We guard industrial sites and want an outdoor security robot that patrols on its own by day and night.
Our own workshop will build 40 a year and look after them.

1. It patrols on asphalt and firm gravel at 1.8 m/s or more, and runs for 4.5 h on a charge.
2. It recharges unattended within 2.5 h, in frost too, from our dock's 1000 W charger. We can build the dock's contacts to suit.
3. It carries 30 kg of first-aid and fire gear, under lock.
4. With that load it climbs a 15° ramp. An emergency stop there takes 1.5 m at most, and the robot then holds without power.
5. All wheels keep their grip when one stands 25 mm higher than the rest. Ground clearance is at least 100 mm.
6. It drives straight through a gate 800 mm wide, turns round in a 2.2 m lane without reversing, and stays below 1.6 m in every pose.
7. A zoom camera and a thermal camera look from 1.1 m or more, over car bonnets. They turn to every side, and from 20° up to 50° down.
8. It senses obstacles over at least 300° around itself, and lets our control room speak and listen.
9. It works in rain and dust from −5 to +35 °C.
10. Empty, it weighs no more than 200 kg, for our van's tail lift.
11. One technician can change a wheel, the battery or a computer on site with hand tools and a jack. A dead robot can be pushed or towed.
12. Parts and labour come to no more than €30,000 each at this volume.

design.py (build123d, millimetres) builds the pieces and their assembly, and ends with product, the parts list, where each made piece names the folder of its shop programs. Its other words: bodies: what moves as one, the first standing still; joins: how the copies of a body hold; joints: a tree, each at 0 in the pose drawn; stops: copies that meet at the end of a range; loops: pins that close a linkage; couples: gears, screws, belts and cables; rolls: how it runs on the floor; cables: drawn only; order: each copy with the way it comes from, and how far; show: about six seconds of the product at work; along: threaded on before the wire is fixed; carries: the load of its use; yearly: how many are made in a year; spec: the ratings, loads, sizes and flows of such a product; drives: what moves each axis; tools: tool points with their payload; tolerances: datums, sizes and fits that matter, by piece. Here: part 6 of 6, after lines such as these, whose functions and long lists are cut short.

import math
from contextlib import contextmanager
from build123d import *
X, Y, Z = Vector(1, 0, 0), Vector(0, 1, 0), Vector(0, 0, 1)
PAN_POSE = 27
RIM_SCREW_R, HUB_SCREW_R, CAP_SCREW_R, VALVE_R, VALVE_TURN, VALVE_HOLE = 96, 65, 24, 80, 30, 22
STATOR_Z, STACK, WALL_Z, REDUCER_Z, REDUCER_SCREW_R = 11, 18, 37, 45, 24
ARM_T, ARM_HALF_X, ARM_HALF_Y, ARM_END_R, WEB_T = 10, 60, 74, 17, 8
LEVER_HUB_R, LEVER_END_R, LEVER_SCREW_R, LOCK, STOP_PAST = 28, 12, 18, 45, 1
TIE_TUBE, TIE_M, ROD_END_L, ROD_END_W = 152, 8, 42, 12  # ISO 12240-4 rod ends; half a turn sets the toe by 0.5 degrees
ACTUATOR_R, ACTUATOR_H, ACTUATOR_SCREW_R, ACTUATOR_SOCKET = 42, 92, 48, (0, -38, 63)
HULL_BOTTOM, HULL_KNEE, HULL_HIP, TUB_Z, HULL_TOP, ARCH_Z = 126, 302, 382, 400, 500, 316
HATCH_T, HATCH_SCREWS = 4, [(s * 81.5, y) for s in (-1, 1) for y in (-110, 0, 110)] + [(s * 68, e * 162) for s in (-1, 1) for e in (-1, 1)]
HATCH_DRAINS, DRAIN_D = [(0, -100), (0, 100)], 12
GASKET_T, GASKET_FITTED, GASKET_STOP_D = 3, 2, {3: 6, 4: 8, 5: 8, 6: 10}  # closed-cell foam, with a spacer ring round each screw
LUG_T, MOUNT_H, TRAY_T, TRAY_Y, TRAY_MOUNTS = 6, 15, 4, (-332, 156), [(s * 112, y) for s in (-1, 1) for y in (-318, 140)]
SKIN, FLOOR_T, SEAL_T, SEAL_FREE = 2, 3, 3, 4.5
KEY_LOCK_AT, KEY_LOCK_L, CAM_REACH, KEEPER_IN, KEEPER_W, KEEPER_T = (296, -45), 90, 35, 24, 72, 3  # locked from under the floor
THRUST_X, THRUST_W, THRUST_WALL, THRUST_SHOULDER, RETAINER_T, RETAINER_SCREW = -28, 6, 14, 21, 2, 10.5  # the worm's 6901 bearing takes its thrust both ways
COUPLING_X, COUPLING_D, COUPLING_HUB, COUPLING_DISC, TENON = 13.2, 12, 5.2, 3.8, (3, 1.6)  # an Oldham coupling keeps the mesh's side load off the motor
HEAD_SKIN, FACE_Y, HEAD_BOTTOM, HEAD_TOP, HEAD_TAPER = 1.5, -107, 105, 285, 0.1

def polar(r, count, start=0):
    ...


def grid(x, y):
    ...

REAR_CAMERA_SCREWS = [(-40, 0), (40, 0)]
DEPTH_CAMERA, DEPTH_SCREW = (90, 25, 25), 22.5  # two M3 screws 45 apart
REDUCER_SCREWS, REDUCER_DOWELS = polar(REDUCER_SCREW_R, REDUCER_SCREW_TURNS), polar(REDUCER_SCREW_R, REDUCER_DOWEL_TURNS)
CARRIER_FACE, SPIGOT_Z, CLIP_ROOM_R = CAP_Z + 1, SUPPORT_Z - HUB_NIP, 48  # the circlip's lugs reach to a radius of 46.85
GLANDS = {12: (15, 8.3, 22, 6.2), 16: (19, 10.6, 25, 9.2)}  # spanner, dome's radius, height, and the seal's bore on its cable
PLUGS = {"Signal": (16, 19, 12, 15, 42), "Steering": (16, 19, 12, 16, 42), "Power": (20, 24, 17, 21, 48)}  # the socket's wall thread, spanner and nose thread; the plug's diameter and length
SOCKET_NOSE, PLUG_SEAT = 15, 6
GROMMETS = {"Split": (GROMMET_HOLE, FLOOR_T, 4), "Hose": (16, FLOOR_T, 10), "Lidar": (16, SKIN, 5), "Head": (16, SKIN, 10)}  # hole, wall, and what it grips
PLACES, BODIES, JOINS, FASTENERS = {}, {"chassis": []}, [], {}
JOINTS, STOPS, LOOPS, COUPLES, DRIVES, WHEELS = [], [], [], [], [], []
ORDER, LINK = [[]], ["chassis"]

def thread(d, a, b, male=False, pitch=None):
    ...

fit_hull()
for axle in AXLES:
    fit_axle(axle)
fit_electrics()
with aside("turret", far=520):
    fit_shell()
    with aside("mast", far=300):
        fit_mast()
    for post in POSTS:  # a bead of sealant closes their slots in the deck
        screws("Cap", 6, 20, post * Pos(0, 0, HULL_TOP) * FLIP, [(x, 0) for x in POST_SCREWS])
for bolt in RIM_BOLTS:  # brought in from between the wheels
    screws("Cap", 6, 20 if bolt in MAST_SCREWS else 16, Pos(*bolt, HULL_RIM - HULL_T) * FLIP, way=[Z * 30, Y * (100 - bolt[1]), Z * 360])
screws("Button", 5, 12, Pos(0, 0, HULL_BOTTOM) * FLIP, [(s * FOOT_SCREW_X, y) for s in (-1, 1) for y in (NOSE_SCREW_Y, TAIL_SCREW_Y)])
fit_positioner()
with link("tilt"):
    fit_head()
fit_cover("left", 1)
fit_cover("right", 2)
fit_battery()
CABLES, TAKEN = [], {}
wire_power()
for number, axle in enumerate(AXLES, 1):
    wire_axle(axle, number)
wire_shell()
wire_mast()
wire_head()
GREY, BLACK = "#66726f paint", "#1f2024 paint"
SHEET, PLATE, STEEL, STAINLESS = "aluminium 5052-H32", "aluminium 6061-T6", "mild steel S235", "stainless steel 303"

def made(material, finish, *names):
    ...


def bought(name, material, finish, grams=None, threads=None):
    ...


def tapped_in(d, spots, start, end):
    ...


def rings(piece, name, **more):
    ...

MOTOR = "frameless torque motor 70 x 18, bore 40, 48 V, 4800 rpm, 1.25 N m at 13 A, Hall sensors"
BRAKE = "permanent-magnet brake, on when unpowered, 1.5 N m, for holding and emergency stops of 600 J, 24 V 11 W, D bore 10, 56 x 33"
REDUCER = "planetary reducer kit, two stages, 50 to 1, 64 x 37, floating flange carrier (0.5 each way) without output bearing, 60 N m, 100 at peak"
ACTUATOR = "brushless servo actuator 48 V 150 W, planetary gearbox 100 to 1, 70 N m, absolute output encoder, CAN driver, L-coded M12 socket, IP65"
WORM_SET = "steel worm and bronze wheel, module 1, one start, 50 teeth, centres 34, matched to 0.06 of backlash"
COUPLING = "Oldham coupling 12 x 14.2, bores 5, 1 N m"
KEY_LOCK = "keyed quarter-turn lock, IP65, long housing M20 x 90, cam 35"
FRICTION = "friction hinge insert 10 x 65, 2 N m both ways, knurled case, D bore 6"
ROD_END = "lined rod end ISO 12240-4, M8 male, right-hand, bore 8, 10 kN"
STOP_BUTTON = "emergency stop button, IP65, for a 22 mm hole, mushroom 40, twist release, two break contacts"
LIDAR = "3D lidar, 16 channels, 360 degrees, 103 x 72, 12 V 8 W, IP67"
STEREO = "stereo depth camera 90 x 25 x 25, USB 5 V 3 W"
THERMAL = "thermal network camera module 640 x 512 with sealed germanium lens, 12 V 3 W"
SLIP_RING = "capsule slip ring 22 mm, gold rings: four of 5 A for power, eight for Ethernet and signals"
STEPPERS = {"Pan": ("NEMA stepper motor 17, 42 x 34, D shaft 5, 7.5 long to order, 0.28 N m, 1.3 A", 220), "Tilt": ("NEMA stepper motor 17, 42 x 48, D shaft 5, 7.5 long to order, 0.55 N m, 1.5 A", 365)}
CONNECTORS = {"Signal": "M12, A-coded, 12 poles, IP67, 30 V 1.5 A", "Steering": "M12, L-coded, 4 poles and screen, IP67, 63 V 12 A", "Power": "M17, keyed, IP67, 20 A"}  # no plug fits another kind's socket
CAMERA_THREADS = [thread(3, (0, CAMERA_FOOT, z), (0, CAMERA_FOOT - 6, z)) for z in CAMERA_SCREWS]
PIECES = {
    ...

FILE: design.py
    **made(PLATE, GREY, "Ring collar"),
    **made(PLATE, "aluminium", "Brake block", "Hub spacer", "Rim", "Wheel disc", "Wheel ring", "Drive cap", "Worm carrier"),
    **made(PLATE, "#2c2c30 paint", "Positioner foot", "Positioner base", "Positioner side", "Yoke arm", "Yoke plate"),
    **made("aluminium 7075-T6", "black anodised aluminium", "Knuckle", "Motor housing"),
    **made(STEEL, BLACK, "Hull side", "Hull end", "Bulkhead", "Outer bulkhead", "Belly frame", "Button ledge", "Tray lug", "Battery hatch", "Nose foot", "Tail foot", "Battery strap"),
    **made("structural steel S355", BLACK, "Upper arm", "Lower arm", "Axle web", "Stop bridge", "Rock stop"),
    **made("structural steel S355", "zinc steel", "Steering lever", "Steering arm A", "Steering arm B", "Wheel hub"),
    **made("structural steel S355", "steel", "Hub sleeve"),
    **made(STEEL, "zinc steel", "Strike plate", "Lock catch", "Turn button"),
    **made("alloy steel 42CrMo4", "steel", "Rotor shaft"),
    **made(STAINLESS, "stainless steel", "Tie rod", "Pivot pin", "Axle block", "Pan spindle", "Tilt shaft"),
    **made("stainless steel 304", "stainless steel", "Worm retainer"),
    **made("brass C360", "nickel", "Charge contact"),
    **made("phenolic laminate", "#4a2c1a plastic", "Contact block"),
    **made("PA12", "#232327 plastic", "Head bezel", "Nose holder", "Nose camera box", "Light box", "Camera holder", "Lidar cowl", "Battery guide", "Ring bracket", "Left gutter", "Right gutter", "Tail sill"),
    **made("PA12", "#2c2c30 plastic", "Positioner cover"),
    **made("acrylic", "white plastic", "Light diffuser", "Ring diffuser"),
    "Tail diffuser": {"folder": "light_diffuser", "material": "acrylic", "finish": "#e0606c plastic"},
    **made("acrylic", "clear", "Flood window"),
    **made("foam", "black rubber", "Pod gasket", "Head gasket", "Hatch gasket", "Deck gasket", "Battery pad", "Cover seal"),
    **made("FR4", "green", "Ring board", "Power board", "Positioner board"),
    **made("FR4", "#1c1a20 plastic", "Light board", "Flood board"),
    **FASTENERS,
    "Tyre": bought("pneumatic tyre 4.00-8 with inner tube, chevron lugs, 416 x 102, 230 kg", "rubber NR", "#2b2a29 rubber", 2700),
    "Valve": bought("angled tyre valve TR87 with cap", "rubber NR", "black rubber", 14),
    "Stator stack": bought(MOTOR, "laminated silicon steel", "steel", 161),
    "Stator coils": bought(MOTOR, "copper, potted", "copper", 56),
    "Motor rotor": bought(MOTOR, "steel ring with neodymium magnets", "nickel", 113),
    "Brake body": bought(BRAKE, STEEL, "zinc steel", 340),
    "Brake disc": bought(BRAKE, STEEL, "blackened steel", 88),
    "Reducer case": bought(REDUCER, "alloy steel 42CrMo4", "blackened steel", 430, tapped_in(5, REDUCER_SCREWS, REDUCER_Z, REDUCER_Z + 10)),
    "Reducer sun": bought(REDUCER, "case-hardening steel 16MnCr5", "steel", 18),
    "Reducer carrier": bought(REDUCER, "alloy steel 42CrMo4", "steel", 400, tapped_in(5, polar(CAP_SCREW_R, 8), CARRIER_FACE, CARRIER_FACE - 9)),
    "Wheel encoder": bought("on-axis magnetic encoder module, 14 bit, 5 V", "FR4", "green", 5),
    "Encoder magnet": bought("diametrically magnetised disc magnet 6 x 2.5, N42SH", "neodymium", "nickel", 0.5),
    **rings("Rotor bearing", "BEARING 6901"), **rings("Pan bearing", "BEARING 6805"), **rings("Tilt bearing", "BEARING 6803"), **rings("Worm bearing", "BEARING 6901"), **rings("Steady bearing", "BEARING 695"),
    **rings("Hub bearing", "thin section ball bearing 80 x 100 x 10, radial, sealed, 15 kN", material="bearing steel", finish="ground steel", grams=76),
    "Seal ring": bought("seal running ring 80 x 85 x 12, stainless, hardened and plunge ground", "stainless steel 420", "ground steel", 60),
    "Hub seal": bought("radial shaft seal 85 x 105 x 8, NBR", "rubber NBR", "black rubber", 26),
    "Pan seal": bought("radial shaft seal 28 x 40 x 7, NBR", "rubber NBR", "black rubber", 6),
    "Tilt seal": bought("radial shaft seal 17 x 25 x 4, NBR", "rubber NBR", "black rubber", 2),
    "Wave washer": {**bought("wave spring washer 23.6 x 19.6 x 0.3 for a 6901 bearing, free height 2.2, 35 N at 1", "spring steel", "blackened steel", 0.3), "flexible": True},
    "Spring pin": bought("slotted spring pin ISO 8752 6 x 16, heavy duty, 26.04 kN", "spring steel", "oiled spring steel", 2.1),
    "Support ring": bought("support ring 80 x 86 x 1, hardened", "spring steel", "steel", 6),
    "Hub circlip": bought("external circlip DIN 471, 80 x 2.5", "spring steel", "blackened steel", 28),
    "Pan circlip": bought("external circlip DIN 471, 25 x 1.2", "spring steel", "blackened steel", 2),
    "Kingpin bush": bought("flanged plain bush 16 x 18 x 11, flange 24, plastic, dry running", "filled pa6 with solid lubricant", "dark grey plastic", 1.3),
    "Pivot bush": bought("flanged plain bush 20 x 23 x 11.5, flange 30, plastic, dry running", "filled pa6 with solid lubricant", "dark grey plastic", 3),
    "Upper kingpin": bought("shoulder screw ISO 7379, 16 x 20, M12, 12.9, hardened and ground", "alloy steel 42CrMo4", "blackened steel", 80, [thread(12, (0, 0, 0), (0, 0, -18), True)]),
    "Lower kingpin": bought("shoulder screw ISO 7379, 16 x 16, M12, 12.9, hardened and ground", "alloy steel 42CrMo4", "blackened steel", 74, [thread(12, (0, 0, 0), (0, 0, -18), True)]),
    "Thrust washer": bought("plain thrust washer 16 x 30 x 1.5, plastic, dry running", "filled pa6 with solid lubricant", "dark grey plastic", 1.1),
    "Kingpin washer": {"bought": "ISO7089 M16", "finish": "stainless steel"},
    "Steering actuator case": bought(ACTUATOR, "aluminium", "black anodised aluminium", 1900, [thread(12, Vector(ACTUATOR_SOCKET) - Y * 3, Vector(ACTUATOR_SOCKET) - Y * SOCKET_NOSE, True, 1)]),
    "Steering actuator output": bought(ACTUATOR, "alloy steel 42CrMo4", "steel", 450, tapped_in(5, polar(LEVER_SCREW_R, 6), -ARM_T - 1, -1)),
    "Rod end": bought(ROD_END, "zinc steel", "zinc steel", 24, [thread(TIE_M, (ROD_END_L, 0, 0), (17, 0, 0), True)]),
    "Rod end ball": bought(ROD_END, "bearing steel", "chrome", 10),
    "Lock nut": {"bought": "ISO4035 M8", "finish": "stainless steel"},
    "Rock buffer": bought("rubber buffer 40 x 15, stud M8 x 8, 2 kN", "rubber NR", "black rubber", 45, [thread(8, (0, 0, 0), (0, 0, -8), True)]),
    "Tray mount": bought("rubber mount, type B, 20 x 15, M6", "rubber NR", "black rubber", 15, [thread(6, (0, 0, 0), (0, 0, -LUG_T), True), thread(6, (0, 0, MOUNT_H), (0, 0, MOUNT_H - 7))]),
    **{f"Cable gland M{m}": {"bought": f"GLAND M{m}", "finish": "black plastic"} for m in GLANDS},
    "Blind plug": bought("blind plug M16 x 1.5 with O-ring, IP68", "PA6", "black plastic", 3, [thread(16, (0, 0, 0), (0, 0, -6), True)]),
    **{f"{kind} socket": bought(f"wall socket {CONNECTORS[kind]}, thread M{m} x 1.5 with O-ring", "brass C360", "nickel", m + 4, [thread(m, (0, 0, 0), (0, 0, -7), True), thread(nose, (0, 0, 3), (0, 0, SOCKET_NOSE), True, 1)]) for kind, (m, _, nose, *_) in PLUGS.items()},
    **{f"{kind} plug": bought(f"cable plug {CONNECTORS[kind]}", "PA6", "black plastic", 2 * d, [thread(nose, (0, 0, 0), (0, 0, SOCKET_NOSE - PLUG_SEAT), pitch=1)]) for kind, (_, _, nose, d, _) in PLUGS.items()},
    "Shaft socket": bought("socket M8, keyed, Ethernet and 3 A, IP67, body 10", "brass C360", "nickel", 5, [thread(8, (0, 0, 0), (0, 0, -7), pitch=1)]),
    "Head plug": bought("cable plug M8, keyed, Ethernet and 3 A, IP67", "PA6", "black plastic", 8, [thread(8, (0, 0, 0), (0, 0, -6), True, 1)]),
    "Shaft plug": bought("sealing plug 11.5 x 8 for a 10 bore, NBR", "rubber NBR", "black rubber", 1),
    "Battery plug": bought("battery plug, two poles, 80 A, keyed, touch-proof, with a locking clip", "PA6-GF30 V0", "#e06a10 plastic", 60),
    "Cable lug": bought("angled tube lug M6 for 4 mm2", "copper", "tin", 3),
    **{f"{place} grommet": bought(f"split rubber grommet that grips {bore}, for a {hole} hole in {wall} mm sheet", "rubber EPDM", "black rubber", 1) for place, (hole, wall, bore) in GROMMETS.items()},
    **{f"{place} drain": bought(f"umbrella drain valve, lets water out and none in, for a {DRAIN_D} hole in {wall} mm sheet", "rubber EPDM", "black rubber", 1) for place, wall in (("Floor", FLOOR_T), ("Hatch", HATCH_T), ("Head", HEAD_SKIN))},
    "Nut M3": {"bought": "ISO4032 M3", "finish": "stainless steel"},
    "Clinch nut M5": {"bought": "CLINCH M5"}, "Clinch nut M6": {"bought": "CLINCH M6"},
    "Flange nut M4": bought("flange nut DIN 6923 M4, stainless A2", "stainless steel 304", "stainless steel", 1.3, [thread(4, (0, 0, 0), (0, 0, 4.5))]),
    "Aerial nut": bought("panel nut M16 x 1.5", "brass C360", "nickel", 6, [thread(16, (0, 0, 0), (0, 0, 5), pitch=1.5)]),
    "Spacer": bought("spacer sleeve 8 x 5.7 x 10, aluminium", PLATE, "aluminium", 0.7),
    **{f"Gasket stop M{m}": bought(f"spacer ring {d} x {m + 0.3} x {GASKET_FITTED}, aluminium", PLATE, "aluminium", 0.2) for m, d in GASKET_STOP_D.items()},
    "Bezel bead": bought("polyurethane sealant, grey, for 25 % of movement", "polyurethane rubber", "#66726f rubber", 11),
    "Hood tape": bought("acrylic foam bonding tape 25 x 2, cut to 150", "acrylic foam", "dark grey plastic", 6),
    "Standoff": bought("hexagon standoff M3 x 8, male and female", "brass C360", "nickel", 1.7, [thread(3, (0, 0, 0), (0, 0, -5), True), thread(3, (0, 0, 8), (0, 0, 2))]),
    "Cover magnet": bought("flat pot magnet 16 x 5, neodymium, 55 N on 2 mm steel", "neodymium in a steel pot", "nickel", 7),
    "Hinge pin": bought("D shaft 6 x 124 with one knurled end, for the friction insert, stainless", "stainless steel 304", "stainless steel", 26),
    "Hinge shim": bought("shim washer M6, 6.4 x 12 x 1, nylon", "PA6", "black plastic", 0.1),
    "Friction case": bought(FRICTION, "stainless steel 304", "stainless steel", 13),
    "Friction core": bought(FRICTION, "spring steel", "steel", 10),
    "Lock case": bought(KEY_LOCK, "zinc die casting", "chrome", 85, [thread(20, (0, 0, 0), (0, 0, 20), True)]),
    "Lock core": bought(KEY_LOCK, "brass C360", "nickel", 70, [thread(4, (0, 0, KEY_LOCK_L + 3), (0, 0, KEY_LOCK_L - 6))]),
    "Lock cam": bought(KEY_LOCK, STEEL, "zinc steel", 14),
    "Lock case nut": bought(KEY_LOCK, STEEL, "zinc steel", 6, [thread(20, (0, 0, 0), (0, 0, 4))]),
    "Battery": bought("self-heating LiFePO4 battery 51.2 V 30 Ah, with management and protection board, thermistor, 150 W heating film fed by the charger, 80 A fuse, socket and two recessed handles", "cells in a steel case", "#1d3f77 paint", 16000),
    "Drive controller": bought("two-channel brushless motor controller 48 V, 2 x 30 A, CAN, safe torque off, brake outputs with a release input", "aluminium", "aluminium", 650),
    "Contactor": bought("DC contactor 100 A, coil 24 V, with a mirror contact", "PA6-GF30 V0", "black plastic", 430),
    "Precharge unit": bought("precharge controller 80 V, 10 ohm 50 W, senses the bus and then feeds the contactor's coil, time-out 1 s, enable 24 V", "aluminium", "aluminium", 90),
    "Brake chopper": bought("brake chopper for a 48 V bus, on at 59 V, 40 A, with thermostat inputs and a fault contact", "aluminium", "aluminium", 90),
    "Brake resistor": bought("aluminium-cased brake resistor 3.9 ohm 300 W, ten times that for 5 s, with thermostat", "aluminium", "aluminium", 650),
    "Standby battery": bought("standby battery 24 V 1.1 Ah, NiMH, with charger and 3 A fuse", "cells in an ABS case", "dark grey plastic", 480),
    "Release socket": bought("brake release socket, four poles, keyed, 24 V 5 A, with a hand switch that springs off when let go, on a 3 m lead with a bridge in its plug", "PA6-GF30 V0", "yellow plastic", 90),
    "Main fuse": bought("fuse holder with fuse 60 A, 80 V DC", "PA6-GF30 V0", "red plastic", 110),
    "Branch fuses": bought("covered fuse block, six separate ways, 80 V DC, with fuses 30 A, four of 7.5 A and 2 A", "PA6-GF30 V0", "black plastic", 130),
    "Main switch": bought("rotary battery switch 100 A, 60 V DC", "PA6-GF30 V0", "red plastic", 220),
    "Converter 24 V": bought("DC-DC converter 48 V to 24 V, 200 W", "aluminium", "aluminium", 480),
    "Converter 12 V": bought("DC-DC converter 48 V to 12 V, 200 W", "aluminium", "aluminium", 480),
    "Negative bar": bought("covered bus bar, 10 ways, 100 A", "tinned copper in PA6", "black plastic", 140),
    "Charge diode": bought("ideal diode module 80 V 30 A, with dock sense output", "aluminium", "aluminium", 70),
    "Camera hub": bought("camera hub: Ethernet switch, USB server and 5 V supply, 12 V 3 W", "aluminium", "aluminium", 110),
    "Inertial unit": bought("inertial measuring unit, 5 V, CAN", "aluminium", "#e06a10 paint", 55),
    "Safety relay": bought("two-channel safety relay 24 V, with a feedback input, and contacts delayed by 1 s", "PC V0", "yellow plastic", 180),
    "Navigation computer": bought("fanless computer 12 V 60 W, with RTK satellite receiver", "aluminium", "black anodised aluminium", 2100),
    "Vision processor": bought("fanless vision computer 12 V 30 W", "aluminium", "black anodised aluminium", 950),
    "Ethernet switch": bought("PoE Ethernet switch, 8 ports, 12 V input with booster, 5 W and 30 W of PoE", "steel case", "#3a4656 paint", 380),
    "Lidar splitter": bought("PoE splitter and lidar interface, 12 V 12 W", "aluminium", "aluminium", 60),
    "Router": bought("dual-SIM 4G router, 12 V 7 W", "aluminium", "aluminium", 290),
    "Fan": bought("fan 80 x 25, 12 V 2 W", "PBT-GF30", "black plastic", 85),
    "Filter fan": bought("filter fan 60 x 38 with louvre, mat and gasket, IP55, 12 V 3 W, 20 m3/h through the mat", "PBT-GF30", "black plastic", 130),
    "Outlet filter": bought("outlet filter 72 x 28 with louvre, mat and gasket, IP55", "PBT-GF30", "black plastic", 30),
    "Loudspeaker": bought("waterproof active loudspeaker 60 mm, 8 ohm 10 W, with a potted class D amplifier, line input, 12 V 0.8 A", "steel frame", "black plastic", 175),
    "Microphone": bought("waterproof electret microphone 10 x 5", "aluminium", "aluminium", 1),
    "Dome aerial": bought("satellite aerial, dome 112, M16 stud", "ASA", "#17181c plastic", 330, [thread(16, (0, 0, -5), (0, 0, -19), True, 1.5)]),
    "Stub aerial": bought("4G stub aerial 24 x 58, M16 stud", "ASA", "black plastic", 60, [thread(16, (0, 0, 0), (0, 0, -14), True, 1.5)]),
    "Stop button body": bought(STOP_BUTTON, "pa6", "yellow plastic", 14, [thread(22, (0, 0, -13), (0, 0, -0.5), True, 1.5)]),
    "Stop button head": bought(STOP_BUTTON, "pa6", "red plastic", 14),
    "Stop button nut": bought(STOP_BUTTON, "pa6", "grey plastic", 4, [thread(22, (0, 0, 0), (0, 0, 6), pitch=1.5)]),
    "Stop button contacts": bought(STOP_BUTTON, "pa6", "grey plastic", 28),
    "Lidar base": bought(LIDAR, "aluminium", "aluminium", 300, [thread(6.35, (0, 0, 0), (0, 0, 8), pitch=1.27)]),
    "Lidar window": bought(LIDAR, "PC", "#07090d plastic", 410),
    "Lidar cap": bought(LIDAR, "aluminium", "aluminium", 120),
    "Lidar screw": bought("button head sealing screw 1/4-20 x 1/2, stainless, with an O-ring under its head", "stainless steel 304", "stainless steel", 5, [thread(6.35, (0, 0, 0), (0, 0, -12.7), True, 1.27)]),
    "Depth camera": bought(STEREO, "aluminium", "aluminium", 66, tapped_in(3, [(-DEPTH_SCREW, 0), (DEPTH_SCREW, 0)], DEPTH_CAMERA[2], DEPTH_CAMERA[2] - 5)),
    "Depth camera window": bought(STEREO, "glass", "black plastic", 6),
    "Depth camera glass": bought("anti-reflective cover glass 94 x 27 x 1.1", "glass", "clear", 7),
    "Pod camera": bought("fisheye network camera module with infrared and a sealed lens, PoE 3 W", "aluminium", "black plastic", 45),
    "Rear camera": bought("twin-lens panoramic network camera with infrared, PoE 8 W, IP67", "aluminium", "#141519 plastic", 780, tapped_in(4, REAR_CAMERA_SCREWS, 0, 8)),
    "Thermal camera": bought(THERMAL, "aluminium", "black anodised aluminium", 210, CAMERA_THREADS),
    "Zoom camera": bought("x21 zoom network camera block, 12 V 5 W", "steel case", "#3b3c40 paint", 290, CAMERA_THREADS),
    "Thermal lens": bought(THERMAL, "germanium", "#14747f plastic", 4),
    "Lens seal": bought("flat sealing ring 35 x 44 x 3, EPDM", "rubber EPDM", "black rubber", 2),
    "Zoom window": bought("glass window 44 x 2", "glass", "clear", 8),
    **{f"{axis} stepper": bought(name, "laminated steel", "black paint", grams, tapped_in(3, grid(15.5, 15.5), 0, -4.5)) for axis, (name, grams) in STEPPERS.items()},
    **{f"{axis} stepper shaft": bought(name, STAINLESS, "ground steel", 3) for axis, (name, _) in STEPPERS.items()},
    "Worm": bought(WORM_SET, "case-hardening steel 16MnCr5", "ground steel", 56, [thread(5, (0, 0, THRUST_X + 0.2), (0, 0, THRUST_X + 11))]),  # its ends are finished to order
    "Worm washer": bought("large washer ISO 7093 M5, 15 x 1.2, stainless A2", "stainless steel 304", "stainless steel", 1.5),
    "Coupling hub": bought(COUPLING, "aluminium", "aluminium", 1.4, [thread(3, (0, -COUPLING_D / 2, COUPLING_HUB / 2), (0, -2.5, COUPLING_HUB / 2))]),
    "Coupling disc": bought(COUPLING, "acetal (POM)", "black plastic", 0.5),
    "Parallel key": bought("parallel key DIN6885 A 6 x 6 x 14, steel C45", "steel C45", "steel", 3.6),
    "Worm wheel": bought(WORM_SET, "phosphor bronze", "bronze", 150, [thread(4, (0, -18, -8.5), (0, -12.5, -8.5))]),  # bored and keywayed to order
    "Slip ring stator": bought(SLIP_RING, "PC", "black plastic", 22),
    "Slip ring rotor": bought(SLIP_RING, "PC", "black plastic", 8),
    "Angle ring": bought("absolute magnetic encoder ring 41, bored to order to 25", STEEL, "black magnetic rim on steel", 36),
    "Angle reader": bought("absolute magnetic encoder reader, 18 bit, 5 V", "zinc die casting", "zinc", 12),
}

product = {
    "name": "GR100 outdoor security patrol robot",
    "yearly": 40,
    "pieces": PIECES,
    "bodies": BODIES,
    "joins": JOINS,
    "joints": JOINTS,
    "stops": STOPS,
    "loops": LOOPS,
    "couples": COUPLES,
    "drives": DRIVES,
    "tools": [{"on": "Shell floor-1", "at": [0, 0, HULL_TOP + FLOOR_T], "payload_kg": 30}],
    "rolls": {"along": [0, -1, 0], "wheels": WHEELS},
    "cables": CABLES,
    "order": ORDER[0],
    "tolerances": {"together": [["Knuckle", "Steering arm A"], ["Knuckle", "Steering arm B"]]},
    "carries": [{"on": ["Shell floor-1"], "newtons": 300}],
    "spec": {"size": [680, 930, 1330], "grams": 157000, "volts": 51.2, "watts": 340, "run_hours": 4.5, "hot": {"Battery-1": 5}},  # the length is with the head straight; the watts are the mean on patrol; the battery warms itself in frost
    "show": [{"move": {"roll": 500, "pan": -PAN_POSE}, "seconds": 1.5}, {"move": {"front steering": LOCK, "rear steering": -LOCK, "pan": -110, "tilt": 35}, "seconds": 1.5},
             {"light": True, "seconds": 0.5}, {"move": {"front steering": -25, "rear steering": 25, "pan": 75, "tilt": -20}, "seconds": 1.8},
             {"move": {"front steering": 0, "rear steering": 0, "pan": 0, "tilt": 0, "roll": 900}, "seconds": 1.5}],
}
